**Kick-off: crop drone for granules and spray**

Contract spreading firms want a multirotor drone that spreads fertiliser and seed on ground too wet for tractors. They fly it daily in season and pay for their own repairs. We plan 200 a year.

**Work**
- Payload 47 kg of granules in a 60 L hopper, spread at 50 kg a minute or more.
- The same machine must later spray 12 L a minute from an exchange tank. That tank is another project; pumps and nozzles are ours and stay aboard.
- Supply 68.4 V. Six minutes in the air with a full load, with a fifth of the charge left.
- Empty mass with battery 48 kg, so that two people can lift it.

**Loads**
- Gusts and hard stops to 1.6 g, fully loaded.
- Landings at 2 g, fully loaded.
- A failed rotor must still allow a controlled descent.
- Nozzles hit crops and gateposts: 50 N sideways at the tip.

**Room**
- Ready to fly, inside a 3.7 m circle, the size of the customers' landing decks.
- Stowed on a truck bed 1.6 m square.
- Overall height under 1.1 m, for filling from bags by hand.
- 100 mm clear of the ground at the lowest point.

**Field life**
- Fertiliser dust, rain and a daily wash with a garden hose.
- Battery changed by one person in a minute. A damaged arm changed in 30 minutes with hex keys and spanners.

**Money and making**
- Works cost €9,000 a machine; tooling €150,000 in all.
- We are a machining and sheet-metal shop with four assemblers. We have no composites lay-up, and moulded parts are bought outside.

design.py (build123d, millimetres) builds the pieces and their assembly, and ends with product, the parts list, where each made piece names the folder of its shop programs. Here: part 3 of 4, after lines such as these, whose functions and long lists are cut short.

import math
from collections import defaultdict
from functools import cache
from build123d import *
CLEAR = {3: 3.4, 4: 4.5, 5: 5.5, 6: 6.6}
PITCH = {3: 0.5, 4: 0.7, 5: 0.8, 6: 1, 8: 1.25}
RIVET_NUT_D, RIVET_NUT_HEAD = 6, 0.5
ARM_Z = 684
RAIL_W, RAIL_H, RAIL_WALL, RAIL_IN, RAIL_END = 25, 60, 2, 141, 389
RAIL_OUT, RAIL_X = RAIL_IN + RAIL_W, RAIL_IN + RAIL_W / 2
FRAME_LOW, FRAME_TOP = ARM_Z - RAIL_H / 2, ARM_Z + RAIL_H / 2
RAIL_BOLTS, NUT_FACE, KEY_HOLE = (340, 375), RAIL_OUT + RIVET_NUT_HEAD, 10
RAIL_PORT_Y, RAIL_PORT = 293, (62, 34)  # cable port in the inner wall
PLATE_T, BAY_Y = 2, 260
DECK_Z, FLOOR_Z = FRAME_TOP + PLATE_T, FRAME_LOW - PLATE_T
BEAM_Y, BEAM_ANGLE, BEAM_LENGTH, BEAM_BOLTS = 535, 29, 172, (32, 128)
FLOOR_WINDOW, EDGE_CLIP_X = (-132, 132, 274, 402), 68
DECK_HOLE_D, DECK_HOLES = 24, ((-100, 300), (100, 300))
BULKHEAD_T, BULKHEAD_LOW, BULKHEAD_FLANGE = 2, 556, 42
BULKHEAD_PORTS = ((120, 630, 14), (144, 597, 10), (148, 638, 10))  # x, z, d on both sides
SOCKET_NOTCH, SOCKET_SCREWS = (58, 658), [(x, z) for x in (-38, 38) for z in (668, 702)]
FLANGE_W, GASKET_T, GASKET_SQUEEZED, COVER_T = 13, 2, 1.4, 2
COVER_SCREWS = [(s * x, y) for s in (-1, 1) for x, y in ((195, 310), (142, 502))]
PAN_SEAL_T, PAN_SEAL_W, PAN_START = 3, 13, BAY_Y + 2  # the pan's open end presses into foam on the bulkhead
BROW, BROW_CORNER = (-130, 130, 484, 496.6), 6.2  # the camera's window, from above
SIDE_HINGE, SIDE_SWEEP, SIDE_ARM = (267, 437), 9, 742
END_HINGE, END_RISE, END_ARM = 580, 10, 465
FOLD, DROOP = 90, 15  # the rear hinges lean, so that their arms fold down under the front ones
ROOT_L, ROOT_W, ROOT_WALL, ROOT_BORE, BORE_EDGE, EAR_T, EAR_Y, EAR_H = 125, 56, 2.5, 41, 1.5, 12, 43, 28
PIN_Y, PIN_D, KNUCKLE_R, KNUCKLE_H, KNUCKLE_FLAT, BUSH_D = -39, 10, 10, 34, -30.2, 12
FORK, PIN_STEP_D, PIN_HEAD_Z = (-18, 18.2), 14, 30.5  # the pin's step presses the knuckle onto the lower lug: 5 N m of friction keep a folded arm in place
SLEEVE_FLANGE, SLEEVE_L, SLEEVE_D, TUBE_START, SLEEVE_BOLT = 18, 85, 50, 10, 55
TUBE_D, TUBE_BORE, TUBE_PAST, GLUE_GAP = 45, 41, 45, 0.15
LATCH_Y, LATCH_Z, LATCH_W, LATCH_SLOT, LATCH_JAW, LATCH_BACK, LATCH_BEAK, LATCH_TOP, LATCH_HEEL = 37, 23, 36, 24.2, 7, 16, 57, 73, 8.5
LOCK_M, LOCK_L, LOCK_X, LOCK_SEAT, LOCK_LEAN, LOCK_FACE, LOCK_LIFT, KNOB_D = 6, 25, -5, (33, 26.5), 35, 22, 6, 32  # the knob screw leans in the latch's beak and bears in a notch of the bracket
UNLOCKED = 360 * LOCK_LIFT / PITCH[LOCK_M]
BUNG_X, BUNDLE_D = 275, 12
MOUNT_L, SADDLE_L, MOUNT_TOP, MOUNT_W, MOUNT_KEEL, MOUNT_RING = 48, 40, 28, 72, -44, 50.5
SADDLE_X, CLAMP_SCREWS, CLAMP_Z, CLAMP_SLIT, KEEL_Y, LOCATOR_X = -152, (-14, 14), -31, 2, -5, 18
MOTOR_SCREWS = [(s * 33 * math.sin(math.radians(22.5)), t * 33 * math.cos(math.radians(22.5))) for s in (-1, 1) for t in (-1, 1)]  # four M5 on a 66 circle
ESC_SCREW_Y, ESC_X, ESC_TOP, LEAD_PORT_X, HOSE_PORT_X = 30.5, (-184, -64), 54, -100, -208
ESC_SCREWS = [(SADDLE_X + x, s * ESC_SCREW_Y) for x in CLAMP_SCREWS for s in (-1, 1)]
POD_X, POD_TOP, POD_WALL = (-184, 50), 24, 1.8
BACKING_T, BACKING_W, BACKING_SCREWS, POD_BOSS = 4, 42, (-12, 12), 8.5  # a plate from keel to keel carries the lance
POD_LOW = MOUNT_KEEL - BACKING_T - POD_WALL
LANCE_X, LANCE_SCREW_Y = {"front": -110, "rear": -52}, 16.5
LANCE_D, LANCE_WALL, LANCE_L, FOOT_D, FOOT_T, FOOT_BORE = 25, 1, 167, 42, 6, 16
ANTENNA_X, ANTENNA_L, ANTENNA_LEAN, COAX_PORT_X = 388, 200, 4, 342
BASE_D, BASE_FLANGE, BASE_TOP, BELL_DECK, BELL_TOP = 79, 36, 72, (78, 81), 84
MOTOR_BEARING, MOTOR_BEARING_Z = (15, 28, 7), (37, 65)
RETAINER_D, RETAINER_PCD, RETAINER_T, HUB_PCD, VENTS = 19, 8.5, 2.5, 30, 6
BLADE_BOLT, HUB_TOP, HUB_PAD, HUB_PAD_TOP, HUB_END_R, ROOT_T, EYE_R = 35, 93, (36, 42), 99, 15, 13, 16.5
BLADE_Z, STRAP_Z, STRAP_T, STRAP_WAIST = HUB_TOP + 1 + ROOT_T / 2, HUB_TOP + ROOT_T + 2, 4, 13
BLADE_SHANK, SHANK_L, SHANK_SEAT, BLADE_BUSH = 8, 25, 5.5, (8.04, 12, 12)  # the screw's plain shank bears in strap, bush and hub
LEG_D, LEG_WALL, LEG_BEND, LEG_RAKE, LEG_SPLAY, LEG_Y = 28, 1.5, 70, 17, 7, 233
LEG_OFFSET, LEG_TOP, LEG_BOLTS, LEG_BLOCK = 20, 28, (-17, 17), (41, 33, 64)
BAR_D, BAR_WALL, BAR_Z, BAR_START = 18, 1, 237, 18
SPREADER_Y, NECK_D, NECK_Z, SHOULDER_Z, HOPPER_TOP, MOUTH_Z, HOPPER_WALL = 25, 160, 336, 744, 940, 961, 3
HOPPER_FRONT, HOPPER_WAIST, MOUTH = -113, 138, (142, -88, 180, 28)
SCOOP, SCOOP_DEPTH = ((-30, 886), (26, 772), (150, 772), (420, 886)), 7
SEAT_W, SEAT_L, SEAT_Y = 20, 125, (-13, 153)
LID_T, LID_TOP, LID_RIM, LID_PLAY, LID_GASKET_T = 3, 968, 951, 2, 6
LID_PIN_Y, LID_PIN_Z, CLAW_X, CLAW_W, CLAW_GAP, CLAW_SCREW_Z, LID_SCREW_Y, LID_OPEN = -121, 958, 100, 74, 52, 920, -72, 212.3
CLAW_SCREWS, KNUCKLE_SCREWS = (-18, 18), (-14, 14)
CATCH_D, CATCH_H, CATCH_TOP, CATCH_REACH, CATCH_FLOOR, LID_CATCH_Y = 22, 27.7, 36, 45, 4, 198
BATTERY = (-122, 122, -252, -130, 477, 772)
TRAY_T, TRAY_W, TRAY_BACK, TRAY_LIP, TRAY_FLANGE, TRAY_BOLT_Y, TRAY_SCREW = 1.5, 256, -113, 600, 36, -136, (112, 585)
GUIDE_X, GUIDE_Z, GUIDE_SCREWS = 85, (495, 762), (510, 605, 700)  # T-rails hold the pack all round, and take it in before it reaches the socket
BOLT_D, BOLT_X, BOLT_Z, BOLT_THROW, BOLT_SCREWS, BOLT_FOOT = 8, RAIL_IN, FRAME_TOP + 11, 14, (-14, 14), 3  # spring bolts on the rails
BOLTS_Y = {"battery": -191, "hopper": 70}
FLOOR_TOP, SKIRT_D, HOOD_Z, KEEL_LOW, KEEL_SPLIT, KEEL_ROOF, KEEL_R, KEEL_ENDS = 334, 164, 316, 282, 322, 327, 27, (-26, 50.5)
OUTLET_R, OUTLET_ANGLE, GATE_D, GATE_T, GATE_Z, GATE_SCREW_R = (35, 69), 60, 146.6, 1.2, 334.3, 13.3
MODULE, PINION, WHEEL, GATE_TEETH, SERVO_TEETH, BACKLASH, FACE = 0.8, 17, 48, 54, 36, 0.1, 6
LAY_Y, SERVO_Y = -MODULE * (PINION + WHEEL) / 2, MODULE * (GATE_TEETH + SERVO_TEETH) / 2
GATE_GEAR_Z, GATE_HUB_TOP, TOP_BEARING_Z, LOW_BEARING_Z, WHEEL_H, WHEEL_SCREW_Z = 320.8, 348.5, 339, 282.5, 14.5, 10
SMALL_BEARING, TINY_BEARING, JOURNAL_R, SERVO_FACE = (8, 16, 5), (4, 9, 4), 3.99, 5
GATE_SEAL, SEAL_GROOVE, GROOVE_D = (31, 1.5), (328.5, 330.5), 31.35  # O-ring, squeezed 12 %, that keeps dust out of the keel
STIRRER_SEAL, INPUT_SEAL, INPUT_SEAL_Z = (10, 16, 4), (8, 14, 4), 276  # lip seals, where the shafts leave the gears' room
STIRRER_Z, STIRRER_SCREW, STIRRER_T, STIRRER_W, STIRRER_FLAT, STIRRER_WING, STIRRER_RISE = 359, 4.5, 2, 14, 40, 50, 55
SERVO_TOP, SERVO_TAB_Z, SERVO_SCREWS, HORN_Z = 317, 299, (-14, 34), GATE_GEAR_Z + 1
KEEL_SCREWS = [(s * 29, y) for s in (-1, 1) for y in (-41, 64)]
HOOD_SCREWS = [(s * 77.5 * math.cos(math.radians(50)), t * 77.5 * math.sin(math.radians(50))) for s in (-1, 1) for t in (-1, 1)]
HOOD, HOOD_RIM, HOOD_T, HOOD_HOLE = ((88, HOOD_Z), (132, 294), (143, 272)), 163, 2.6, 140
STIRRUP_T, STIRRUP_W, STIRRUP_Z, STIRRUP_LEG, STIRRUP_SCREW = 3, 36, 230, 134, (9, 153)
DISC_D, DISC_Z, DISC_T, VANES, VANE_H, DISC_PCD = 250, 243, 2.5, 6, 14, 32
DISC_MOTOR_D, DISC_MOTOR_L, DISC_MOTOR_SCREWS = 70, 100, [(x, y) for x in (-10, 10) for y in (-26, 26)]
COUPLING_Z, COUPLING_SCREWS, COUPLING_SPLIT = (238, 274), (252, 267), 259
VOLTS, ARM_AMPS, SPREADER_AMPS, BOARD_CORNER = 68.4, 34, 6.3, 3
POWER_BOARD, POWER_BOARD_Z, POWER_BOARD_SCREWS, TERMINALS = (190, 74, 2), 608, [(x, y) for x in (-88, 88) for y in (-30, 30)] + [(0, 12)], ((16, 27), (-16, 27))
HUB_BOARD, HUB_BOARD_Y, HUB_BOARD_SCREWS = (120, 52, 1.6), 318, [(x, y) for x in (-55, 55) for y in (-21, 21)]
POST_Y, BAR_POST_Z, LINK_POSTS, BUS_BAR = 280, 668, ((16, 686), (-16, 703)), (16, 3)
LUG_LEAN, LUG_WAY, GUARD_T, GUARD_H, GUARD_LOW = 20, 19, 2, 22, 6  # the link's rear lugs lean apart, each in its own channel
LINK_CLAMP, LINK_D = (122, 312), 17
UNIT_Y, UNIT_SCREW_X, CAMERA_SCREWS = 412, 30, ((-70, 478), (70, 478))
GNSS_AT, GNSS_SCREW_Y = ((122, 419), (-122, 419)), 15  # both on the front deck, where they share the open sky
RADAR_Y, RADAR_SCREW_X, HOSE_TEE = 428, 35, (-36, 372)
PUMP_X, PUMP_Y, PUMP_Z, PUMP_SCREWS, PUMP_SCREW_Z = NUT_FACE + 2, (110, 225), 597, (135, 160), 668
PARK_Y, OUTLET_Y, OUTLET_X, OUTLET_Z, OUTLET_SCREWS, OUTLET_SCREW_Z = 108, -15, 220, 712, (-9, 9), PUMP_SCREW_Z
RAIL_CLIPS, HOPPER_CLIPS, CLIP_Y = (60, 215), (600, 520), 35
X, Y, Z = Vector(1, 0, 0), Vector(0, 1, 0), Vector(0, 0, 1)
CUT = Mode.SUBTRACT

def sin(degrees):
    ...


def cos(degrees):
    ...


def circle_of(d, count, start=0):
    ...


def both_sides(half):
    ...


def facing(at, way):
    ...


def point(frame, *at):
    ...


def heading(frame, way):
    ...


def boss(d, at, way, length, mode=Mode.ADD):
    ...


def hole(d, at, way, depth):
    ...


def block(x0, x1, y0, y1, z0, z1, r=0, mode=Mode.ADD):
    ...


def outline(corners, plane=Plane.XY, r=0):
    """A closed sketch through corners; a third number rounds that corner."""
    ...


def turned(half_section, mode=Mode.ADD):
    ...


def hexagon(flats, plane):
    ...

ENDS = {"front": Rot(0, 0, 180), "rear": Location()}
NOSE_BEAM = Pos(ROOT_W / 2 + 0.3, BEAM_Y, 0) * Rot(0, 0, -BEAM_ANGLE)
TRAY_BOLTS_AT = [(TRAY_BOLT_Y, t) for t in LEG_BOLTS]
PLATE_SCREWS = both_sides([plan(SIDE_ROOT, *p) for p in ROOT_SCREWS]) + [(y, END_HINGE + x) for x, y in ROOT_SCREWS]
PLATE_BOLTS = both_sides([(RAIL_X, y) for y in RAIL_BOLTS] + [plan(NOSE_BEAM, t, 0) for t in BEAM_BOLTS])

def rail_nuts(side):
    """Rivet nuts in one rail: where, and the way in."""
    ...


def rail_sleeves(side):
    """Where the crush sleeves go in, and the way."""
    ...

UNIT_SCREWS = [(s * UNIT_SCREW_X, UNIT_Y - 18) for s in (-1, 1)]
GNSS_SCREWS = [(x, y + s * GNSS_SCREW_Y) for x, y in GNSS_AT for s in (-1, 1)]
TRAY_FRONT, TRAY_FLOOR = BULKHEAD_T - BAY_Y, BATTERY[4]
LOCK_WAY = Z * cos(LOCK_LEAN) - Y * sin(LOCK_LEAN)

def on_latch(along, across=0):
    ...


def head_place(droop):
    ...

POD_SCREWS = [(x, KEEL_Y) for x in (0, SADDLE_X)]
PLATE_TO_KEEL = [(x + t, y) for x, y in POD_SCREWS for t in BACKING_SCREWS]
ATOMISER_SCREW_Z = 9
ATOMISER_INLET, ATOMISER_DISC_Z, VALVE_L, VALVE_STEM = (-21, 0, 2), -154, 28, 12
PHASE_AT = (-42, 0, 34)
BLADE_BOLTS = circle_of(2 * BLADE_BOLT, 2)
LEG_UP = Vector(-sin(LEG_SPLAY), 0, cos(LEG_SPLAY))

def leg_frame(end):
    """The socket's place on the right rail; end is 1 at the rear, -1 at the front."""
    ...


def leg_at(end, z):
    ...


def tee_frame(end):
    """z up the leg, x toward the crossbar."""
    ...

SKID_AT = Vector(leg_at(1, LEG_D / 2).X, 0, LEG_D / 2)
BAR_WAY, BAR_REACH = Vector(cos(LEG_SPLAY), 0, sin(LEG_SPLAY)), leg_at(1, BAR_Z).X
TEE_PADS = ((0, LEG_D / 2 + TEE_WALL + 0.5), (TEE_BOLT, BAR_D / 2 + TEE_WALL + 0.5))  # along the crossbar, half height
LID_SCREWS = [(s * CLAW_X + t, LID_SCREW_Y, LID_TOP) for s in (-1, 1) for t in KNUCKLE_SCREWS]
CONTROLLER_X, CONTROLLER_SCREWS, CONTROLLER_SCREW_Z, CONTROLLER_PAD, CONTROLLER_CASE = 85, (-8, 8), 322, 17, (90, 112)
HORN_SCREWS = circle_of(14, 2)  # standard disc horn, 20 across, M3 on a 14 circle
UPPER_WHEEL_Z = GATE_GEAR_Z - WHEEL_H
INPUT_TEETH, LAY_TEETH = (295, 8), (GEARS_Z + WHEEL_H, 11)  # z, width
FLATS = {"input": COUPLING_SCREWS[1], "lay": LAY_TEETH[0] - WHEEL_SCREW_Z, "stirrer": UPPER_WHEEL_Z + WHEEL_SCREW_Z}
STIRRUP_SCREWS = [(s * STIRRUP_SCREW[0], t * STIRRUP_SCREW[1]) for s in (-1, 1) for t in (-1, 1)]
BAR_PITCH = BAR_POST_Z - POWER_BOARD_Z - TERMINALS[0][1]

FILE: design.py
def camera_nose(inset, low):
    """What stands in the cover's window, flush with its leaning wall."""
    x0, x1, y0, y1 = BROW
    y0, y1 = y0 - CAMERA_SCREWS[0][1], y1 - CAMERA_SCREWS[0][1]
    block(x0 + inset, x1 - inset, y0 + inset, y1 - inset, low, 34, BROW_CORNER - inset)
    extrude(outline([(5, 0), (20, 0), (20, 4), (16.8, 4), (5, 33.2)], Plane.YZ), x1 + 1, both=True, mode=Mode.INTERSECT)


def make_camera_bezel():
    bar = make_camera_bar()
    with BuildPart() as bezel:
        camera_nose(-0.3, GASKET_T)
        add(bar, mode=CUT)
    return bezel.part


def make_camera_bar():
    with BuildPart() as bar:
        camera_nose(1.6, 0)
        block(-125, 125, -7, 5, 0, 25, 3)
        block(-123, 123, 0, 8, 0, 23)
        boss(18, (62, 5, 14.5), Y, 11.5)  # lens
        boss(16, [(s * 104, 5, 14.5) for s in (-1, 1)], Y, 11)  # floodlights
        hole(3, [(x, 0, 0) for x, _ in CAMERA_SCREWS], Z, 8)
    return bar.part


def make_radar():
    with BuildPart() as radar:
        block(-50, 50, -14, 14, -68, 0, 5)
        chamfer(radar.edges().group_by(Axis.Z)[0], 2)
        hole(4, [(s * RADAR_SCREW_X, 0, 0) for s in (-1, 1)], -Z, 10)
    return radar.part


METER_PORTS = {"right": ((58, 292, 672), X), "left": ((-58, 292, 672), -X), "front": ((-58, 292, 696), -X), "rear": ((HOSE_TEE[0], 314, 696), Y)}


def make_flow_meter():
    with BuildPart() as meter:
        block(-46, 46, BAY_Y, 302, SOCKET_NOTCH[1] - 1, FRAME_TOP - 1, 3)
        for at, out in METER_PORTS.values():
            boss(11, at, -out, 13)
        hole(4, [(x, BAY_Y, z) for x, z in SOCKET_SCREWS], Y, 10)
    return meter.part


TEE_DROP, TEE_ARM = 18, 20


def make_hose_tee():
    with BuildPart() as tee:
        block(-8, 8, -8, 8, -TEE_DROP - 8, 0, 2)
        boss(10, (-TEE_ARM, 0, -TEE_DROP), X, 2 * TEE_ARM)
        boss(12, (0, -TEE_ARM, -TEE_DROP), Y, TEE_ARM)
        hole(3, (0, 0, 0), -Z, 8)
    return tee.part


PUMP_INLET, PUMP_OUTLET = (0, PUMP_Y[0] - 16, 0), (0, 182, 33)


def make_pump():
    y0, y1 = PUMP_Y
    with BuildPart() as pump:
        revolve(outline([(0, y0 - 16), (6, y0 - 16), (6, y0), (27, y0, 4), (27, y0 + 36), (24, y0 + 38), (24, y1 - 22), (26, y1 - 20), (26, y1, 4), (0, y1)]), Axis.Y)
        block(-8, 8, y0 + 8, y0 + 26, 20, 41, 3)
        boss(12, PUMP_OUTLET, -Y, 50)
        block(-2, 2, PUMP_SCREWS[0] - 9, PUMP_SCREWS[1] + 9, 20, PUMP_SCREW_Z - PUMP_Z + 8)
        hole(CLEAR[4], [(-2, y, PUMP_SCREW_Z - PUMP_Z) for y in PUMP_SCREWS], X, 4)
        hole(44, (0, y0 + 10, 0), Y, 14)  # volute, with its ways in and out
        hole(5.1, PUMP_INLET, Y, 60)
        hole(5, (0, y0 + 17, 0), Z, PUMP_OUTLET[2] + 2)
        hole(5.4, PUMP_OUTLET, -Y, PUMP_OUTLET[1] - y0 - 13)
    return pump.part


def make_impeller():
    with BuildPart() as impeller:
        turned([(0, 10), (20, 10), (20, 12), (2.5, 12), (2.5, 32.9), (0, 32.9)])
        with Locations((0, 0, 5)):
            with PolarLocations(12.5, 6):
                Box(14, 1.5, 10)
    return impeller.part


def make_parking_plug():
    with BuildPart() as plug:
        block(-6, 6, -7, 7, -7, 7, 1)
        boss(8, (0, -7, 0), -Y, 8)
        hole(CLEAR[4], (-6, 0, 0), X, 12)
    return plug.part


CLIP_EYE = (-9, 0, 4)


def make_cable_clip():
    with BuildPart() as clip:
        block(-9, 5, -5, 5, 0, 2.5)
        boss(8, Vector(CLIP_EYE) - Y * 5, Y, 10)
        hole(5.6, Vector(CLIP_EYE) - Y * 5, Y, 10)
        hole(CLEAR[4], (0, 0, 0), Z, 3)
    return clip.part


EDGE_EYE = (0, -8, PLATE_T / 2)


def make_edge_clip():
    with BuildPart() as clip:
        block(-5, 5, -3, 9, -2, PLATE_T + 2)
        boss(15, (0, EDGE_EYE[1], -2), Z, PLATE_T + 4)
        block(-5, 5, 0, 9, 0, PLATE_T, mode=CUT)
        hole(11.6, (0, EDGE_EYE[1], -2), Z, PLATE_T + 4)
    return clip.part


def make_panel_socket():
    with BuildPart() as socket:
        extrude(hexagon(19, Plane.XY), 4)
        turned([(0, -10), (8, -10), (8, 0), (7, 4), (7, 13), (0, 13)])
    return socket.part


def make_panel_nut():
    with BuildPart() as nut:
        extrude(hexagon(19, Plane.XY), 3)
        hole(16, (0, 0, 0), Z, 3)
    return nut.part


# Where each copy sits, and the order in which they go together
# Screws in metal that have no lock nut are set with thread locker, the bays' metal seams get a bead of sealant, and the keel is greased

places, bodies, joins = defaultdict(list), defaultdict(list), []
joints, stops, drives, roots = [], [], [], {}


class Bench:
    """Copies that go together in one frame; ways point to where a copy comes from."""

    def __init__(self, name, frame=Location(), body="frame", steps=None):
        self.name, self.frame, self.body, self.steps = name, frame, body, [] if steps is None else steps

    def at(self, frame, body=None):
        return Bench(self.name, self.frame * frame, body or self.body, self.steps)

    def aside(self, name, frame=Location(), body=None):
        return Bench(name, self.frame * frame, body or self.body)

    def copy(self, piece, place=Location(), body=None):
        places[piece].append(self.frame * place)
        bodies[body or self.body].append(name := f"{piece}-{len(places[piece])}")
        return name

    def step(self, names, way, travel):
        """travel is a length, or several moves from the place outward."""
        way_in = {"path": [heading(self.frame, move) for move in travel]} if isinstance(travel, list) else {"from": heading(self.frame, way), "travel": travel}
        self.steps.append({"put": names, **(way_in if self.steps else {})})

    def put(self, piece, place=Location(), way=Z, travel=40, body=None, **joined):
        names = [self.copy(piece, p, body) for p in (place if isinstance(place, list) else [place])]
        self.step(names, way, travel)
        joins.extend([name, other, how] for name in names for how, others in joined.items() for other in (others if isinstance(others, list) else [others]))
        return names if isinstance(place, list) else names[0]

    def screws(self, piece, spots, way, travel=None, **more):
        length = float(piece.rpartition("x")[2]) if "x" in piece else 12
        return self.put(piece, [facing(p, way) for p in spots], way, travel or length + 2, **more)

    def bolts(self, screw, spots, way, grip, nut_path=None):
        self.screws(screw, spots, way)
        self.screws("Lock nut " + screw.split()[-1].partition("x")[0], [Vector(p) - way * grip for p in spots], -way, nut_path)

    def unit(self, fixed, moving, body, place=Location(), way=Z, travel=40, inside=Location()):
        names = [self.copy(fixed, place), self.copy(moving, place * inside, body)]
        self.step(names, way, travel)
        return names

    def bearing(self, number, at, way, housing, body):
        outer, inner = self.unit(f"Bearing {number} outer ring", f"Bearing {number} inner ring", body, Pos(*at), way, 25)
        joins.append([outer, housing, "glue"])
        return inner

    def fit(self, group, way=Z, travel=60):
        self.steps.append({"group": group.name, "steps": group.steps})
        self.step(["@" + group.name], way, travel)

    def joint(self, name, on, at, axis, kind="hinge", **more):
        joints.append({"name": name, "type": kind, "on": on, "moves": name, "at": point(self.frame, *at), "axis": heading(self.frame, axis), **more})
        return joints[-1]


def drive(joint, by, rated, peak, rpm):
    drives.append({"joint": joint, "by": by, "rated": rated, "peak": peak, "speed": 6 * rpm})


def level(spots, z):
    return [(x, y, z) for x, y in spots]


ARMS = {  # hinge, heading, side of the latch, hand of the rotor, heading of its blades, lance
    "nose": ((0, -END_HINGE), -90, 1, -1, 16, None),
    "right front": ((SIDE_HINGE[0], -SIDE_HINGE[1]), -SIDE_SWEEP, -1, 1, 27, "front"),
    "right rear": (SIDE_HINGE, SIDE_SWEEP, 1, -1, -44, "rear"),
    "tail": ((0, END_HINGE), 90, 1, 1, 4, None),
    "left rear": ((-SIDE_HINGE[0], SIDE_HINGE[1]), 180 - SIDE_SWEEP, -1, -1, 50, "rear"),
    "left front": ((-SIDE_HINGE[0], -SIDE_HINGE[1]), 180 + SIDE_SWEEP, 1, 1, 0, "front")}
HINGES = {name: Pos(*arm[0], ARM_Z) * Rot(0, 0, arm[1]) for name, arm in ARMS.items()}
KNUCKLES = {name: HINGES[name] * head_place(arm[2] * DROOP * (arm[5] == "rear")) for name, arm in ARMS.items()}
HANDED = ("right front", "right rear", "left rear")  # their root brackets are mirrored or lean
EDGE_CLIP_PLACES = [Pos(s * EDGE_CLIP_X, FLOOR_WINDOW[3], FLOOR_Z) for s in (-1, 0, 1)]
LINK_CLAMPS = {end: Pos(x, y, FRAME_TOP) for end, (x, y) in zip(("rear", "front"), both_sides([LINK_CLAMP]))}
TEE_HALVES = {1: "Tee half A", -1: "Tee half B"}
FLIP = {1: Location(), -1: Rot(180, 0, 0)}
ON_BULKHEAD = Location(Plane((0, BAY_Y + 8, POWER_BOARD_Z), x_dir=-X, z_dir=Y))
SPREADER, LANCE_TIP = Pos(0, SPREADER_Y, 0), POD_LOW - FOOT_T - LANCE_L
shop = Bench("drone")


def build_frame():
    rails = [shop.put("Right rail", Pos(RAIL_X, 0, ARM_Z))]
    for end, turn in ENDS.items():
        floor = shop.aside(f"{end} floor", turn)
        plate = floor.put("Floor plate", Pos(0, 0, FLOOR_Z))
        floor.screws("Clinch nut", level(COVER_SCREWS, FRAME_LOW), Z, press=plate)
        floor.put("Edge clip", EDGE_CLIP_PLACES, -Y, 15, clamp=plate)
        floor.put("Radar", Pos(0, RADAR_Y, FLOOR_Z), -Z)
        floor.screws("Button screw M4x10", [(s * RADAR_SCREW_X, RADAR_Y, FRAME_LOW) for s in (-1, 1)], Z)
        shop.fit(floor, -Z)
    rails.append(shop.put("Left rail", Pos(-RAIL_X, 0, ARM_Z), Z, 80))
    for s, rail in zip((1, -1), rails):
        for at, way in rail_nuts(s):
            shop.screws("Rivet nut", [Vector(at) + (s * RAIL_X, 0, ARM_Z)], -way, crimp=rail)
        for at, way in rail_sleeves(s):
            shop.put("Long crush sleeve" if way.Z else "Short crush sleeve", facing(Vector(at) + (s * RAIL_X, 0, ARM_Z), way), -way, RAIL_H, glue=rail)
        shop.put("Port grommet", [Pos(s * (RAIL_IN + RAIL_WALL / 2), e * RAIL_PORT_Y, ARM_Z) for e in (-1, 1)], X * -s, 12, snap=rail)
    for name in ARMS:
        roots[name] = shop.put(f"{name.capitalize()} bracket" if name in HANDED else "Root bracket", HINGES[name], Z, 80)
    for end, turn in ENDS.items():
        bay, deck, wall = shop.at(turn), shop.aside(f"{end} deck", turn), shop.aside(f"{end} bulkhead", turn)
        bay.screws("Button screw M6x12", level(PLATE_SCREWS, FLOOR_Z), -Z)
        for k in (1, 2):
            beam = bay.aside(f"{end} beam {k}", Pos(0, 0, ARM_Z) * Rot(0, 180 * k - 180, 0) * NOSE_BEAM)
            tube = beam.put("Nose beam")
            beam.put("Long crush sleeve", [Pos(t, 0, RAIL_WALL - RAIL_H / 2) for t in BEAM_BOLTS], Z, RAIL_H, glue=tube)
            bay.fit(beam, Z, 80)
        bulkhead = wall.put("Bulkhead", Pos(0, BAY_Y, 0))
        wall.put("Pan seal", Pos(0, BAY_Y + PAN_SEAL_T, 0) * Rot(90, 0, 0), Y, glue=bulkhead)
        board = wall.at(ON_BULKHEAD)
        board.put("Standoff M4", [Pos(x, y, -10) for x, y in POWER_BOARD_SCREWS], -Z, 15, press=bulkhead)
        laminate = board.put("Distribution board")
        board.put("Power terminal", [Pos(x, y, POWER_BOARD[2]) for x, y in TERMINALS], solder=laminate)
        board.screws("Button screw M4x8", level(POWER_BOARD_SCREWS[:None if end == "front" else -1], POWER_BOARD[2]), Z)
        if end == "front":
            wall.step([wall.copy("Battery socket", turn), *[wall.copy("Socket blade", turn * Pos(x, BATTERY[2] + 9.5, FRAME_TOP)) for x, _ in TERMINALS]], -Y, 40)
            wall.screws("Button screw M4x10", [(x, BAY_Y, z) for x, z in SOCKET_SCREWS], Y)
        else:
            board.put("Terminal guard", Pos(0, 0, POWER_BOARD[2]))
            board.screws("Button screw M4x10", level(POWER_BOARD_SCREWS[-1:], POWER_BOARD[2] + GUARD_T), Z)
            wall.put("Flow meter", way=Y)
            wall.screws("Button screw M4x10", [(x, BAY_Y - BULKHEAD_T, z) for x, z in SOCKET_SCREWS], -Y)
        for x, z, d in BULKHEAD_PORTS:
            wall.put(f"Grommet {d} mm", [facing((s * x, BAY_Y - BULKHEAD_T, z), Y) for s in (1, -1)], Y, 12, snap=bulkhead)
        bay.fit(wall, -Y, 60)
        terminals = [(-x, POWER_BOARD_Z + y) for x, y in TERMINALS]
        if end == "front":
            bay.at(ON_BULKHEAD).put("Bus bar", [Pos(x, y + BAR_PITCH / 2, POWER_BOARD[2] + 10) for x, y in TERMINALS], travel=[Z * 20, Y * 100])
            bay.screws("Terminal screw M6x10", [(x, POST_Y + BUS_BAR[1], z + up) for x, z in terminals for up in (0, BAR_PITCH)], Y)
        plate = deck.put("Deck", Pos(0, 0, FRAME_TOP))
        deck.screws("Clinch nut", level(COVER_SCREWS, FRAME_TOP), -Z, press=plate)
        hub_screws = [(x, HUB_BOARD_Y + y) for x, y in HUB_BOARD_SCREWS]
        deck.put("Standoff M3", [Pos(p) for p in level(hub_screws, FRAME_TOP)], -Z, 15, press=plate)
        deck.put("Grommet 24 mm", [Pos(p) for p in level(DECK_HOLES, FRAME_TOP)], Z, 12, snap=plate)
        deck.put("Hose tee", Pos(*HOSE_TEE, FRAME_TOP), -Z)
        deck.screws("Button screw M3x8", level([HOSE_TEE], DECK_Z), Z)
        deck.put("Interface board", Pos(0, HUB_BOARD_Y, FRAME_TOP + 10))
        deck.screws("Button screw M3x8", level(hub_screws, FRAME_TOP + 10 + HUB_BOARD[2]), Z)
        deck.at(LINK_CLAMPS[end]).put("Link clamp", way=-Z)
        deck.at(LINK_CLAMPS[end]).screws("Button screw M4x10", [(0, 0, PLATE_T)], Z)
        if end == "front":
            deck.put("RTK antenna", [Pos(p) for p in level(GNSS_AT, DECK_Z)])
            pad = deck.put("Damping pad", Pos(0, UNIT_Y, DECK_Z), glue=plate)
            deck.put("Flight controller", Pos(0, UNIT_Y, DECK_Z + 5), glue=pad)
            deck.unit("Camera bar", "Camera bezel", "frame", Pos(0, CAMERA_SCREWS[0][1], DECK_Z))
        else:
            deck.put("Radio", Pos(0, UNIT_Y, DECK_Z))
        deck.screws("Button screw M3x8", level([*GNSS_SCREWS, *CAMERA_SCREWS] if end == "front" else UNIT_SCREWS, FRAME_TOP), -Z)
        bay.fit(deck)
        bay.screws("Button screw M6x12", level(PLATE_SCREWS, DECK_Z), Z)
        bay.bolts("Cap screw M5x75", level(PLATE_BOLTS, DECK_Z), Z, DECK_Z - FLOOR_Z)
    for way, posts_at in ((-Y, LINK_POSTS), (Y, terminals)):  # on the link cables' lugs
        shop.screws("Terminal screw M6x10", [way * (POST_Y + 1.5) + Vector(x, 0, z) for x, z in posts_at], way, [way * 40, Z * -150])
    tray = shop.aside("battery tray")
    tray.put("Battery tray")
    tray.put("Battery guide", [Pos(s * GUIDE_X, TRAY_BACK - TRAY_T, 0) for s in (-1, 1)], -Y)
    tray.screws("Button screw M4x16", [(s * GUIDE_X, TRAY_BACK, z) for s in (-1, 1) for z in GUIDE_SCREWS], Y)
    shop.fit(tray, -Z, 260)
    shop.bolts("Button screw M5x12", [(s * TRAY_SCREW[0], TRAY_FRONT + TRAY_T, TRAY_SCREW[1]) for s in (-1, 1)], Y, TRAY_T + BULKHEAD_T)
    for s, rail in zip((1, -1), rails):
        shop.screws("Cap screw M5x12", [(s * (RAIL_IN + RAIL_WALL), y, ARM_Z + z) for y, z in TRAY_BOLTS_AT], X * s, 40)
        shop.screws("Lock nut M5", [(s * (RAIL_IN - TRAY_T), y, ARM_Z + z) for y, z in TRAY_BOLTS_AT], X * -s)
        shop.put("Hopper seat", [Pos(s * (RAIL_OUT - SEAT_W / 2), y, (FRAME_TOP + SHOULDER_Z) / 2) for y in SEAT_Y], glue=rail)

def build_landing_gear():
    sides = {"right skid": Location(), "left skid": Rot(0, 0, 180)}
    for name, turn in sides.items():
        skid, side = shop.aside(name, turn), shop.at(turn)
        skid.put("Skid", Pos(SKID_AT))
        for end in (-1, 1):
            skid.at(leg_frame(end)).put("Leg socket", way=LEG_UP, travel=75)
        side.fit(skid, X, 120)
        for end in (-1, 1):
            side.at(leg_frame(end)).bolts("Cap screw M5x75", [(LEG_BLOCK[0], 0, t) for t in LEG_BOLTS], X, LEG_BLOCK[0] + RAIL_W + BULKHEAD_T)
    for end in (-1, 1):
        y = leg_at(end, BAR_Z).Y
        tees = [(shop.at(turn * tee_frame(end * s)), s) for s, turn in zip((1, -1), sides.values())]
        for tee, s in tees:
            tee.put(TEE_HALVES[-s], way=Y * -s)
        crossbar = shop.aside(f"crossbar {(end + 3) // 2}")
        bar = crossbar.put("Crossbar", Pos(0, y, BAR_Z) * Rot(end * LEG_RAKE, 0, 0))
        for x in (20, -60) if end < 0 else ():
            crossbar.put("Bar grip", facing((x, y, BAR_Z), X), -X, 320, press=bar)
        shop.fit(crossbar, heading(tee_frame(end), Y))
        for tee, s in tees:
            tee.put(TEE_HALVES[s], way=Y * s)
            for screw, (along, half) in zip(("Cap screw M4x45", "Cap screw M4x35"), TEE_PADS):
                tee.bolts(screw, [BAR_WAY * along + Y * half], Y, 2 * half)


def build_motor(name, pod, phase):
    turning = f"{name} rotor"
    motor = pod.aside(f"{name} motor")
    base = motor.put("Motor base")
    inner_rings = [motor.bearing(6902, (0, 0, MOTOR_BEARING_Z[0]), -Z, base, turning)]
    motor.put("Bearing spacer", Pos(0, 0, MOTOR_BEARING_Z[0] + MOTOR_BEARING[2]), body=turning)
    inner_rings.append(motor.bearing(6902, (0, 0, MOTOR_BEARING_Z[1]), Z, base, turning))
    stator = motor.put("Stator", travel=60, glue=base)
    rotor = motor.aside(f"{name} bell", phase, turning)
    bell = rotor.put("Motor bell")
    magnets = rotor.put("Magnet ring", way=-Z, glue=bell)
    rotor.put("Motor shaft", travel=60, press=[bell, *inner_rings])
    motor.fit(rotor)
    under = motor.at(phase * Pos(0, 0, MOTOR_BEARING_Z[0] - RETAINER_T), turning)
    under.put("Shaft retainer", way=-Z)
    under.screws("Cap screw M3x8", level(circle_of(RETAINER_PCD, 3), 0), -Z)
    pod.fit(motor)
    pod.screws("Cap screw M5x12", level(MOTOR_SCREWS, POD_TOP), -Z)
    pod.joint(turning, f"{name} arm", (0, 0, BASE_TOP), Z)
    drive(turning, [stator, magnets], 9, 18, 3400)


def build_lance(name, pod, x):
    shell, drop = pod.aside(f"{name} lance"), Pos(x, 0, LANCE_TIP)
    shell.put("Pod shell")
    lance = shell.at(Pos(x, 0, POD_LOW))
    foot = lance.put("Lance foot", way=-Z)
    shell.put("Backing plate", Pos(0, 0, POD_LOW + POD_WALL), travel=80)
    lance.screws("Button screw M4x12", [(0, s * LANCE_SCREW_Y, POD_WALL + BACKING_T) for s in (-1, 1)], Z)
    shell.put("Lance", drop, -Z, glue=foot)
    pod.fit(shell, -Z, 90)
    pod.screws("Button screw M4x10", level(PLATE_TO_KEEL, MOUNT_KEEL - BACKING_T), -Z)
    tip = pod.at(drop)
    pair = tip.unit("Atomiser", "Atomiser disc", f"{name} atomiser", way=-Z, inside=Pos(0, 0, ATOMISER_DISC_Z))
    for s in (-1, 1):
        tip.screws("Button screw M3x8", [(0, s * LANCE_D / 2, ATOMISER_SCREW_Z)], Y * s)
    tip.put("Drip valve", Pos(ATOMISER_INLET), travel=20, press=pair[0])
    tip.joint(f"{name} atomiser", f"{name} arm", (0, 0, ATOMISER_DISC_Z), Z)
    drive(f"{name} atomiser", pair, 0.04, 0.1, 12000)


def tube_frame(name):
    return HINGES[name] * Rot(0, 0 if ARMS[name][5] else -END_RISE, 0)


def pod_frame(name):
    return tube_frame(name) * Pos(SIDE_ARM if ARMS[name][5] else END_ARM, 0, 0)


SPLAY = 22  # the rear blades are stowed a little outward, clear of the front pods
STOWED = {joint: angle for name, (_, toward, side, _, blades, lance) in ARMS.items()
          for joint, angle in ((f"{name} rotor", toward + 90 - blades - side * SPLAY * (lance == "rear")), (f"{name} blade 1", 84), (f"{name} blade 2", -84))}
FOLDS_AFTER = {"nose": "left front", "tail": "right rear"}  # an end arm folds into the room that this side arm leaves


def folded_away(*names):
    return {f"{name} {joint}": angle for name in names for joint, angle in (("lock", UNLOCKED), ("latch", 90), ("arm", FOLD))}


def build_arm(number, name):
    _, toward, side, _, blades, lance = ARMS[name]
    body, root = f"{name} arm", roots[name]
    hinge, arm = shop.at(KNUCKLES[name]), Bench(body, body=body)
    knuckle, tube, pod = arm.at(KNUCKLES[name]), arm.at(tube_frame(name)), arm.at(pod_frame(name))
    pin = Vector(0, side * PIN_Y, 0)
    fold = hinge.joint(body, "frame", pin, Z * -side, range=[0, FOLD], after={f"{name} lock": UNLOCKED, f"{name} latch": 90, **STOWED})
    if name in FOLDS_AFTER:
        fold["after"] |= folded_away(FOLDS_AFTER[name])
    sleeve = knuckle.put("Side sleeve" if lance else "End sleeve", FLIP[side])
    for s in (-1, 1):
        knuckle.put("Hinge bush", facing(pin + Z * s * KNUCKLE_H / 2, Z * s), Z * s, press=sleeve)
    carbon = tube.put({"front": "Front arm tube", "rear": f"{name.capitalize()} arm tube", None: "End arm tube"}[lance], way=X, travel=90, glue=sleeve)
    for s in (-1, 1):
        (knuckle if lance else tube).screws("Blind rivet", [(SLEEVE_BOLT, s * SLEEVE_D / 2, 0)], Y * s, stake=[sleeve, carbon])  # set by its mandrel, with a bulb inside the tube
    if lance == "rear":
        tube.put("Link antenna", Pos(ANTENNA_X, 0, 0), X, 430, clamp=carbon)
    for piece, x, screws in (("Saddle", SADDLE_X, (0,)), ("Motor mount", 0, CLAMP_SCREWS)):
        pod.put(piece, Pos(x, 0, 0), X, 90 - x, clamp=carbon)
        pod.screws("Cap screw M4x12", [(x + t, 5, CLAMP_Z) for t in screws], Y)
    pod.screws("Set screw M5x8", [(LOCATOR_X, 0, MOUNT_TOP)], Z)
    build_motor(name, pod, Rot(0, 0, blades - toward))
    pod.put("Speed controller")
    pod.screws("Button screw M4x10", level(ESC_SCREWS, POD_TOP), -Z)
    tube.put("Cable bung", facing((BUNG_X - 4, 0, 0), X), -X, BUNG_X + 20, press=carbon)  # closed round the leads, once they are drawn through the open tube, and pushed home along them
    pod.put("Arm lamp", facing((TUBE_PAST, 0, 0), X), X, glue=carbon)
    if lance:
        build_lance(name, pod, LANCE_X[lance])
    else:
        pod.put("Pod shell", way=-Z, travel=90)
    pod.screws("Button screw M4x12", level(POD_SCREWS, POD_LOW), -Z)
    hinge.fit(arm, X)
    hinge.put("Hinge pin", Pos(pin + Z * PIN_HEAD_Z), Z, 80)
    for nested in (0, 0.8):
        hinge.put("Hinge spring", facing(pin - Z * (RAIL_H / 2 - 0.35 + nested), -Z), -Z, 16)
    hinge.screws("Lock nut M8", [pin - Z * (RAIL_H / 2 + 1.75)], -Z, 16)
    shop.at(HINGES[name]).put("Cable bung", facing((-ROOT_L - 2, 0, 0), X), -X, 20, press=root)
    pivot = Pos(0, side * LATCH_Y, -LATCH_Z)
    latch = hinge.at(pivot * Rot(0, 0, 90 - 90 * side), f"{name} latch")
    lever = latch.put("Side latch" if lance else "Latch", way=Y)
    hinge.put("Latch spacer", pivot * facing((0, 0, 0), X), -Z, 25, f"{name} latch")
    hinge.put("Wave washer", pivot * facing((LATCH_SLOT / 2 - 0.5, 0, 0), X), -Z, 25, f"{name} latch")  # the latch stays where it is left
    latch.bolts("Cap screw M5x45", [(side * LATCH_W / 2, 0, 0)], X * side, LATCH_W, [X * -9.1 * side, Y * 25])
    knob = (side * LOCK_X, *on_latch(LOCK_L))
    screw = latch.put("Thumb screw", facing(knob, LOCK_WAY), LOCK_WAY, LOCK_L, f"{name} lock")
    fold["holds_by"] = [lever, sleeve]
    latch.joint(f"{name} latch", "frame", (0, 0, 0), -X, range=[0, 90], after={f"{name} lock": UNLOCKED}, holds_by=[screw, root])
    latch.joint(f"{name} lock", f"{name} latch", knob, LOCK_WAY, "screw", pitch=PITCH[LOCK_M], range=[0, 360 * (LOCK_FACE + 1) / PITCH[LOCK_M]], comes_out=True)
    stops.extend({"joint": joint, "at": at, "between": [piece, root]} for joint, piece in ((body, sleeve), (f"{name} latch", lever)) for at in (0, 90))


def build_propeller(name):
    """Built and balanced aside; each lock nut draws its blade tight between hub and strap, through a disc spring."""
    _, toward, _, hand, blades, _ = ARMS[name]
    frame = pod_frame(name) * Rot(0, 0, blades - toward)
    rotor, propeller = shop.at(frame, f"{name} rotor"), shop.aside(f"{name} propeller", frame, f"{name} rotor")
    hub = propeller.put("Blade hub")
    for k in (1, 2):
        root, body = propeller.at(Rot(0, 0, 180 * k - 180) * Pos(BLADE_BOLT, 0, 0)), f"{name} blade {k}"
        root.put("Thrust washer", Pos(0, 0, HUB_TOP))
        bushed = root.aside(body, Pos(0, 0, BLADE_Z), body)
        tang = bushed.put("Blade tang", FLIP[hand])
        blade = bushed.put("Blade CCW" if hand > 0 else "Blade CW", overmould=tang)
        bushed.put("Blade bush", Pos(0, 0, -BLADE_BUSH[2] / 2), press=tang)
        root.fit(bushed)
        washer = root.put("Thrust washer", Pos(0, 0, BLADE_Z + ROOT_T / 2))
        root.joint(body, f"{name} rotor", (0, 0, BLADE_Z), Z, range=[-90, 90], holds_by=[washer, blade])
        stops.extend({"joint": body, "at": at, "between": [blade, hub]} for at in (-90, 90))
    propeller.put("Blade strap", Pos(0, 0, STRAP_Z))
    propeller.put("Blade spring", [Pos(p) for p in level(BLADE_BOLTS, STRAP_Z + STRAP_T - 0.25)])
    propeller.screws("Blade screw", level(BLADE_BOLTS, STRAP_Z + STRAP_T + 1), Z, 40)
    propeller.screws("Lock nut M6", level(BLADE_BOLTS, BELL_TOP), -Z)
    rotor.fit(propeller)
    rotor.screws("Button screw M4x25", level(circle_of(HUB_PCD, 4, 45), HUB_PAD_TOP), Z, 45)


RAIL_CLIP_PLACES = [Pos(RAIL_X + 4, y, FRAME_LOW - RIVET_NUT_HEAD) * Rot(180, 0, 0) for y in RAIL_CLIPS]
HOPPER_CLIP_PLACES = [Location(Plane((HOPPER_WAIST - SCOOP_DEPTH, CLIP_Y, z), x_dir=-Y, z_dir=X)) for z in HOPPER_CLIPS]


def build_equipment():
    for place in RAIL_CLIP_PLACES:
        shop.at(place).put("Cable clip")
        shop.at(place).screws("Button screw M4x12", [(0, 0, 2.5)], Z)
    for s, name in ((1, "right pump"), (-1, "left pump")):
        pump = shop.at(Pos(s * PUMP_X, 0, PUMP_Z))
        pair = pump.unit("Pump", "Pump impeller", name, way=-Z, travel=100, inside=facing((0, PUMP_Y[0] + 11, 0), Y))
        pump.joint(name, "frame", (0, PUMP_Y[0] + 30, 0), Y)
        drive(name, pair, 0.11, 0.25, 8000)
        shop.screws("Button screw M4x12", [(s * (PUMP_X + 2), y, PUMP_SCREW_Z) for y in PUMP_SCREWS], X * s)
        shop.put("Parking plug", Pos(s * (NUT_FACE + 6), PARK_Y, PUMP_SCREW_Z), X * s)
        shop.screws("Button screw M4x20", [(s * (NUT_FACE + 12), PARK_Y, PUMP_SCREW_Z)], X * s)
    shop.put("Outlet bracket", Pos(NUT_FACE, OUTLET_Y, OUTLET_Z), X)
    shop.screws("Button screw M4x12", [(NUT_FACE + 2, OUTLET_Y + t, OUTLET_SCREW_Z) for t in OUTLET_SCREWS], X)
    shop.put("Panel socket", Pos(OUTLET_X, OUTLET_Y, OUTLET_Z))
    shop.screws("Panel nut", [(OUTLET_X, OUTLET_Y, OUTLET_Z - 2)], -Z)


def build_covers():
    for end, turn in ENDS.items():
        for piece, face, way in (("Belly pan", Pos(0, 0, FLOOR_Z) * Rot(0, 180, 0), Y * sin(22) + Z * cos(22)), (f"{end.title()} cover", Pos(0, 0, DECK_Z), Z)):
            bay = shop.at(turn * face)
            bay.put("Bay gasket", way=way, travel=100)
            bay.put(piece, Pos(0, 0, GASKET_SQUEEZED), way, 100)
            bay.screws("Button screw M4x8", level(COVER_SCREWS, GASKET_SQUEEZED + COVER_T), Z)


def build_catch(name, at, toward):
    catch = shop.at(Pos(*at) * Pos(0, 0, RIVET_NUT_HEAD) * Rot(0, 0, toward))
    button = catch.put("Catch", body=name)
    washer = catch.put("Disc spring", Pos(0, 0, CATCH_FLOOR - 0.15))
    catch.screws("Button screw M4x12", [(0, 0, CATCH_FLOOR + 0.4)], Z, 45)  # set for the friction
    catch.joint(name, "frame", (0, 0, 0), Z, holds_by=[washer, button])


def build_bolts(held):
    """Each is pulled and turned into its rest, so that both hands are free to lift."""
    for name, s in (("right", 1), ("left", -1)):
        bolt, body = shop.at(Pos(s * BOLT_X, BOLTS_Y[held], BOLT_Z) * Rot(0, 0, 90 - 90 * s)), f"{name} {held} catch"
        pair = bolt.unit("Spring bolt", "Bolt pin", body)
        bolt.screws("Button screw M4x12", [(RAIL_W / 2, t, FRAME_TOP + RIVET_NUT_HEAD + BOLT_FOOT - BOLT_Z) for t in BOLT_SCREWS], Z)
        bolt.joint(body, "frame", (RAIL_W / 2, 0, 0), X, "slide", range=[0, BOLT_THROW], holds_by=pair)


def build_hopper():
    build_bolts("hopper")
    hopper = shop.put("Hopper", travel=480, rests=[f"Hopper seat-{k}" for k in range(1, 5)])
    shop.steps[-1]["aside"] = {"Bolt pin-1": X * BOLT_THROW, "Bolt pin-2": X * -BOLT_THROW}
    for place in HOPPER_CLIP_PLACES:
        shop.at(place).put("Cable clip")
        shop.at(place).bolts("Button screw M4x12", [(0, 0, 2.5)], Z, 2.5 + HOPPER_WALL)
    pins = [Pos(s * CLAW_X, LID_PIN_Y, LID_PIN_Z) for s in (-1, 1)]
    shop.put("Lid claw", pins, -Y)
    shop.bolts("Button screw M4x16", [(s * CLAW_X + t, HOPPER_FRONT - 5, CLAW_SCREW_Z) for s in (-1, 1) for t in CLAW_SCREWS], -Y, 5 + HOPPER_WALL, [Y * 70, Z * 70])
    shop.put("Rivet nut", Pos(0, LID_CATCH_Y, HOPPER_TOP), crimp=hopper)
    lid = shop.aside("lid", body="lid")
    shell = lid.put("Lid")
    lid.put("Lid gasket", Pos(0, 0, LID_TOP - LID_T - LID_GASKET_T), -Z, glue=shell)
    lid.put("Lid knuckle", pins)
    lid.bolts("Button screw M4x12", LID_SCREWS_TOP, Z, 3 + LID_T)
    shop.fit(lid)
    for s, pin in zip((-1, 1), pins):
        shop.at(pin).bolts("Cap screw M4x80", [(s * CLAW_W / 2, 0, 0)], X * s, CLAW_W)
    shop.joint("lid", "frame", (0, LID_PIN_Y, LID_PIN_Z), X, range=[0, LID_OPEN], after={"lid catch": 90}, holds_by="hand")
    stops.append({"joint": "lid", "at": LID_OPEN, "between": [shell, "Front cover-1"]})  # it swings right over, clear of the mouth
    build_catch("lid catch", (0, LID_CATCH_Y, HOPPER_TOP), -90)
    return hopper


LID_SCREWS_TOP = [(x, y, z + 3) for x, y, z in LID_SCREWS]
MESH = {"disc": Rot(0, 0, -90), "layshaft": Pos(0, LAY_Y, 0) * Rot(0, 0, 3.5 * 360 / WHEEL), "stirrer": Rot(0, 0, 180 / WHEEL)}


def build_spreader(hopper):
    spreader = shop.aside("spreader", SPREADER)
    housing = spreader.put("Spreader body")
    spreader.put("Spreader controller", way=X)
    spreader.screws("Button screw M4x10", [(CONTROLLER_X - 3, y, CONTROLLER_SCREW_Z) for y in CONTROLLER_SCREWS], -X)
    spreader.bearing(684, (0, LAY_Y, KEEL_ROOF), -Z, housing, "layshaft")
    hub = spreader.aside("gate hub", body="gate")
    gate_gear = hub.put("Gate gear")
    hub.put("Gate seal", Pos(0, 0, sum(SEAL_GROOVE) / 2), travel=25)
    rings = [hub.bearing(688, (0, 0, z), way, gate_gear, "stirrer") for z, way in ((GATE_GEAR_Z, -Z), (TOP_BEARING_Z, Z))]
    hub.put("Stirrer seal", Pos(0, 0, GATE_HUB_TOP - STIRRER_SEAL[2]), press=gate_gear)
    shaft = hub.at(MESH["stirrer"], "stirrer")
    shaft.put("Stirrer shaft", travel=50, glue=rings)
    shaft.put("Stirrer wheel", Pos(0, 0, UPPER_WHEEL_Z), -Z)
    shaft.screws("Set screw M4x6", [(9.3, 0, FLATS["stirrer"])], X, 20)
    spreader.fit(hub, -Z, 90)
    spreader.put("Gate", Pos(0, 0, GATE_Z), body="gate")
    spreader.screws("Button screw M3x8", [(0, s * GATE_SCREW_R, GATE_Z + GATE_T) for s in (-1, 1)], Z, body="gate")
    top = spreader.at(MESH["stirrer"] * Pos(0, 0, STIRRER_Z), "stirrer")
    top.put("Stirrer")
    top.screws("Button screw M3x8", [(s * STIRRER_SCREW, 0, STIRRER_T) for s in (-1, 1)], Z)
    keel = spreader.aside("keel")
    cover = keel.put("Keel cover")
    lay_ring = keel.bearing(688, (0, LAY_Y, LOW_BEARING_Z), Z, cover, "layshaft")
    input_ring = keel.bearing(688, (0, 0, LOW_BEARING_Z), Z, cover, "disc")
    keel.put("Input shaft", MESH["disc"], body="disc", glue=input_ring)
    keel.put("Input seal", facing((0, 0, INPUT_SEAL_Z + INPUT_SEAL[2]), -Z), -Z, press=cover)
    lay = keel.aside("layshaft", MESH["layshaft"], "layshaft")
    lay.put("Layshaft", glue=lay_ring)  # its top journal slips into its bearing, so that the keel comes off
    lay.put("Stirrer wheel", Pos(0, 0, LAY_TEETH[0]) * FLIP[-1], -Z)
    lay.screws("Set screw M4x6", [(9.3, 0, FLATS["lay"])], X, 20)
    keel.fit(lay)
    servo = keel.at(Pos(0, SERVO_Y, 0))
    pair = servo.unit("Gate servo", "Servo spline", "servo")
    servo.screws("Tapping screw 2.9x9.5", [(0, y, SERVO_TAB_Z + 2.5) for y in SERVO_SCREWS], Z)
    servo.put("Servo gear", Pos(0, 0, HORN_Z), body="servo")
    servo.screws("Button screw M3x8", level(HORN_SCREWS, HORN_Z + SERVO_FACE), Z, body="servo")
    spreader.fit(keel, -Z)
    spreader.screws("Tapping screw 3.5x13", level(KEEL_SCREWS, KEEL_SPLIT - 2.8), -Z)
    spreader.put("Hood", way=-Z, travel=70)
    spreader.screws("Tapping screw 3.5x13", level(HOOD_SCREWS, HOOD_Z - HOOD_T), -Z)
    carrier = spreader.aside("disc drive")
    carrier.put("Stirrup")
    motor = carrier.unit("Disc motor", "Disc motor shaft", "disc", Pos(0, 0, STIRRUP_Z), -Z, inside=Pos(0, 0, -STIRRUP_Z) * MESH["disc"])
    carrier.screws("Button screw M4x10", level(DISC_MOTOR_SCREWS, STIRRUP_Z + STIRRUP_T), Z)
    disc = carrier.at(MESH["disc"], "disc")
    disc.put("Disc hub")
    disc.screws("Set screw M4x6", [(9.3, 0, COUPLING_SCREWS[0])], X, 20)
    disc.put("Spreader disc", Pos(0, 0, DISC_Z))
    disc.screws("Button screw M4x8", level(circle_of(DISC_PCD, 3, 60), DISC_Z + DISC_T), Z)
    spreader.fit(carrier, -Z)
    spreader.bolts("Button screw M4x12", level(STIRRUP_SCREWS, HOOD[-1][1]), Z, HOOD_T + STIRRUP_T)  # tightened once the hub has centred the motor
    spreader.at(MESH["disc"], "disc").screws("Set screw M4x6", [(9.3, 0, COUPLING_SCREWS[1])], X, 20)
    neck = shop.at(SPREADER)
    neck.fit(spreader, travel=[Z * -70, X * -500])
    band = neck.copy("Band clamp")
    neck.steps.append({"put": [band], "in_place": "opened"})
    neck.put("Band screw", way=Y, clamp=band)
    joins.extend([band, other, "clamp"] for other in (hopper, housing))
    for name, y in (("disc", 0), ("layshaft", LAY_Y), ("stirrer", 0), ("servo", SERVO_Y)):
        neck.joint(name, "frame", (0, y, HOOD_Z), Z)
    neck.joint("gate", "frame", (0, 0, GATE_Z), Z, range=[-90, 0])
    drive("disc", motor, 2.7, 5, 1250)
    drive("gate", pair, 3, 5, 15)


build_frame()
build_landing_gear()
for number, name in enumerate(ARMS, 1):
    build_arm(number, name)
build_equipment()
build_covers()
build_spreader(build_hopper())
for name in ARMS:
    build_propeller(name)
shop.put("Battery", travel=340, body="battery")
shop.joint("battery", "frame", (0, BOLTS_Y["battery"], ARM_Z), Z, "slide", range=[0, 320], comes_out=True, holds_by="hand", after={"right battery catch": BOLT_THROW, "left battery catch": BOLT_THROW})
build_bolts("battery")


# Wiring and hoses
# ARM1 to ARM3, behind 80 A fuses: XT90 and two AWG10 wires to each speed controller (34 A, 80 A for seconds), three AWG8 phases to the stator (58 A, 105 A for seconds). No brake or encoder.
#   Lamps and atomisers: fused outlets of the speed controller on their arm.
# AUX1 to AUX3, behind 4 A fuses: interface board, left pump, right pump. AUX4, behind 8 A: spreader.
#   The spreader's controller feeds the disc motor's driver (6 A) and the gate servo (7.4 V, 2 A).
# +12V_A and +12V_B, 1 A each from each interface board: flight controller, radio and first RTK antenna; second RTK antenna, camera, radars and flow meter. The flight controller is fed from both ends.
# Each speed controller has a throttle line of its own (PWM). Three CAN buses at 250 kbit/s, isolated from each other in the flight controller:
#   MOT, the speed controllers' reports and second throttle; PAY, pumps, spreader and battery; CAN, radio and sensors.

harnesses = []
AUX_CABLE, PHASE_AMPS, BULLET = "4x0.5 screened cable", 58, {"mm2": 10, "amps": 120}  # gilded 6 mm motor bullets
PHASES = (("U", "yellow", -8.5), ("V", "blue", 0), ("W", "black", 8.5))
CAN, MOT, PAY = (((bus + "H", "white", 0.05), (bus + "L", "blue", 0.05)) for bus in ("CAN", "MOT", "PAY"))
CONTROL = [(net, colour, 0.05) for net, colour in zip(("MOTH", "MOTL", "GND", "PWM1", "PWM2", "PWM3", "PAYH", "PAYL"), ("white", "brown", "green", "yellow", "grey", "pink", "blue", "red"))]
SPREADER_CABLE, SPREADER_CORES = "4x0.34 screened cable", " 0.75 mm2"


def harness(name, after, ends, runs, wires=(), cables=(), holds=None):
    harnesses.append({"name": name, "after": after, "ends": ends, "holds": holds or {}, "runs": runs, "wires": list(wires), "cables": list(cables)})


def end_on(copy, by, frame, at, out, row=None, **more):
    return {"on": copy, "by": by, "at": point(frame, *at), "out": heading(frame, out), **({"row": heading(frame, row)} if row else {}), **more}


def socket(board, end, ref, **more):
    return {"board": f"{board} board-{list(ENDS).index(end) + 1}", "ref": ref, "keyed": "label with the socket's number", **more}


def hold(frame, at, along, **by):
    return {**by, "at": point(frame, *at), "along": heading(frame, along)}


def led(frame, *spots):
    return [point(frame, *p) for p in spots]


def braided(*via):
    return {"via": list(via), "cover": "braid"}


def supply(net, amps, signals=CAN, size=""):
    return ((net, "red" + size, amps), ("GND", "black" + size, amps), *signals)


def loose(nets, size, start="a", end="b"):
    return [[net, f"{start}.{k}", f"{end}.{k}", f"{size} {colour}", amps] for k, (net, colour, amps) in enumerate(nets, 1)]


def jacketed(kind, d, nets=(), start="a", end="b"):
    return {"kind": kind, "d": d, "from": start, "to": end, **({"cores": [[net, str(k), str(k), colour, amps] for k, (net, colour, amps) in enumerate(nets, 1)]} if nets else {})}


def lead(name, after, a, b, length, way, wires=(), cable=None, cover=None):
    run = ["a", length, *way, "b"]
    harness(name, after, {"a": a, "b": b}, [{"via": run, "cover": cover} if cover else run], wires, [cable] if cable else ())


def on_arm(name, piece):
    return next(copy for copy in bodies[f"{name} arm"] if copy.startswith(piece + "-"))


def wire_arm(number, name):
    (x, y), _, side, _, _, lance = ARMS[name]
    end = "rear" if y > 0 else "front"
    bay, hinge, tube, pod, controller = ENDS[end], HINGES[name], tube_frame(name), pod_frame(name), on_arm(name, "Speed controller")
    s, hung = round(math.copysign(bool(x), x * y)), f"Hinge pin-{number}"
    ends = {"power": socket("Distribution", end, f"J{2 + s}", after=hung), "can": socket("Distribution", end, f"J{5 + s}", after=hung),
            "esc": end_on(controller, "lead", pod, (LEAD_PORT_X + 6, 0, MOUNT_TOP), X * -cos(40) - Z * sin(40))}
    holds = {"fork": hold(bay, (52 * s, 340, 590), (0, 1, 0.3)), "clip": hold(bay * EDGE_CLIP_PLACES[1 + s], EDGE_EYE, Z, by=f"Edge clip-{2 + s + 3 * (y > 0)}", after=hung),
             "root": hold(hinge, (2 - ROOT_L, 0, 0), X, by=f"Cable bung-{2 * number}"), "tube": hold(tube, (BUNG_X, 0, 0), X, by=on_arm(name, "Cable bung"))}
    slack = [point(tube if t > 0 else hinge, t, 12 * side * cos(2.2 * t), 12 * sin(2.2 * t)) for t in range(-80, 241, 40)]  # for the fold
    runs = [["power", 42, "fork"], ["can", 63, "fork"], braided("fork", 91, "clip"), braided("root", 450, *slack, "tube")]
    signals = enumerate((*MOT, ("GND", "black", 0.05), (f"PWM{2 + s}", "yellow", 0.05)), 1)
    cables = [{**jacketed("2x2x0.14 screened robot cable", 4, start="can", end="esc"), "cores": [[net, str(k), str(k + 2), colour, amps] for k, (net, colour, amps) in signals]}]
    if lance:
        inlet = Vector(LANCE_X[lance], 0, LANCE_TIP) + Vector(ATOMISER_INLET) + Z * VALVE_L
        ends |= {"tee": end_on(f"Hose tee-{1 + (y > 0)}", "fitting", bay, (HOSE_TEE[0] + s * TEE_ARM, HOSE_TEE[1], FRAME_TOP - TEE_DROP), X * s, after=hung), "nozzle": end_on(on_arm(name, "Drip valve"), "fitting", pod, inlet, Z)}
        holds |= {"join": hold(hinge, (-ROOT_L - 28, 0, 0), X), "hose": hold(pod, (HOSE_PORT_X - 50, 0, 4), X)}
        runs += [braided("clip", 72, "join"), ["tee", 112 + 33 * s, "join"], ["join", 30.2, "root"], braided("tube", *((40.2, "aerial", 176) if lance == "rear" else (220,)), "hose"),
                 ["hose", 180, "esc"], ["hose", 322 if lance == "rear" else 266, *led(pod, (HOSE_PORT_X, 0, -22), (HOSE_PORT_X + 20, 0, -68), (inlet.X - 20, 0, -105), (inlet.X, 0, -150)), "nozzle"]]
        cables.append(jacketed("yellow PU hose 6x4", 6, start="tee", end="nozzle"))
    else:
        runs += [braided("clip", 83, "root"), ["tube", 110, "esc"]]
    if lance == "rear":
        ends |= {"radio": end_on("Radio-1", "SMA", bay, (40 * s, UNIT_Y - 14, DECK_Z + 10), X * s, after=hung), "antenna": end_on(on_arm(name, "Link antenna"), "SMA", tube, (ANTENNA_X - 8.5, 0, -31), -X)}
        holds["aerial"] = hold(tube, (BUNG_X + 40, 0, 0), X)
        runs += [["radio", 275, *led(bay, (70 * s, 380, 728), (74 * s, 335, 738), (94 * s, 304, 722), (94 * s, 305, 708), (84 * s, 345, 700), (84 * s, 395, 692)), "join"], ["aerial", 64, "antenna"]]
        cables.append(jacketed("RG178 coax", 1.8, start="radio", end="antenna"))
    harness(f"{name} arm", controller, ends, runs, loose(supply(f"ARM{2 + s}", ARM_AMPS, ()), "AWG10 silicone", "power", "esc"), cables, holds)
    for net, colour, across in PHASES:
        lead(f"{name} phase {net}", controller, end_on(on_arm(name, "Stator"), "lead", pod, Vector(PHASE_AT) + Y * across, -X),
             end_on(controller, "bullet", pod, (ESC_X[1] - 18, across, PHASE_AT[2]), X, **BULLET), 26.2, [], loose([(net, colour, PHASE_AMPS)], "AWG8 silicone"))
    lead(f"{name} lamp", controller, end_on(controller, "lead", pod, (ESC_X[1] - 20, 0, MOUNT_TOP), -Z, Y), end_on(on_arm(name, "Arm lamp"), "JST PH 2", pod, (TUBE_PAST - 12, 0, 0), -X, Y), 185,
         led(pod, (-80, 0, -10), (-55, 14, 0), (-35, 0, 14), (-15, -14, 0), (5, 0, -12)), loose(supply("LAMP", 0.1, ()), "AWG26 silicone"))
    if lance:
        x = LANCE_X[lance]
        lead(f"{name} atomiser", f"@{name} lance", end_on(controller, "lead", pod, (LEAD_PORT_X, 29, MOUNT_TOP), -Z, X), end_on(on_arm(name, "Atomiser"), "JST PH 3", pod, (x, 0, LANCE_TIP + 18), Z, X), 305,
             led(pod, ((LEAD_PORT_X + x) / 2, 27, -12), (x, 7, -34), (x, 0, -55), (x, 0, -75), *[(x + 7 * cos(8 * z), 7 * sin(8 * z), z) for z in range(-90, -190, -15)]),
             loose(supply("NOZZLE", 0.9, [("SPEED", "white", 0.01)]), "AWG24 silicone"), cover="sleeve")


def wire_deck(end):
    bay, n = ENDS[end], list(ENDS).index(end) + 1
    after = f"@{end} deck"
    lead(f"{end} interface supply", after, socket("Distribution", end, "J7"), socket("Interface", end, "J1"), 265,
         led(bay, (-82, 330, 635), (-95, 335, 670), (-100, 306, 705), (-100, 305, 735), (-80, 308, 772)), loose(supply("AUX1", 0.3, ()), "AWG22"), cover="twisted")
    units = [("J6", f"Radar-{n}", "+12V_B", 0.25, (-50, RADAR_Y, FLOOR_Z - 20), -X, Y, 345, [(-30, 330, 762), (-95, 318, 752), (-106, 302, 722), (-106, 304, 706), (-108, 350, 670), (-100, 405, 635)])]
    if end == "front":
        (x, y), z = GNSS_AT[0], DECK_Z + 11
        units += [("J2", "RTK antenna-1", "+12V_A", 0.1, (x, y - 24, z), -Y, X, 135, [(50, 335, 756), (112, 365, 738)]),
                  ("J5", "RTK antenna-2", "+12V_B", 0.1, (-x, y - 24, z), -Y, X, 205, [(8, 338, 764), (-60, 352, 766), (-114, 368, 738)]),
                  ("J3", "Flight controller-1", "+12V_A", 0.5, (0, UNIT_Y - 26, DECK_Z + 14), -Y, X, 75, [(0, 345, 754)]),
                  ("J4", "Camera bar-1", "+12V_B", 0.5, (-55, CAMERA_SCREWS[0][1] - 7, DECK_Z + 13), -Y, X, 160, [(-42, 345, 754), (-55, 420, 729)])]
    else:
        units += [("J3", "Radio-1", "+12V_A", 0.5, (0, UNIT_Y - 27, DECK_Z + 10), -Y, X, 75, [(0, 345, 754)]),
                  ("J4", "Flow meter-1", "+12V_B", 0.1, (-30, 302, 672), Y, X, 215, [(-50, 330, 752), (-85, 310, 742), (-97, 295, 722), (-95, 300, 707), (-75, 320, 690), (-45, 325, 674)])]
    for ref, unit, rail, amps, at, out, row, length, way in units:
        lead(f"{unit} lead", after, socket("Interface", end, ref), end_on(unit, "JST GH 4", bay, at, out, row, keyed="label with the unit's name"), length, led(bay, *way), loose(supply(rail, amps), "AWG26"), cover="twisted")
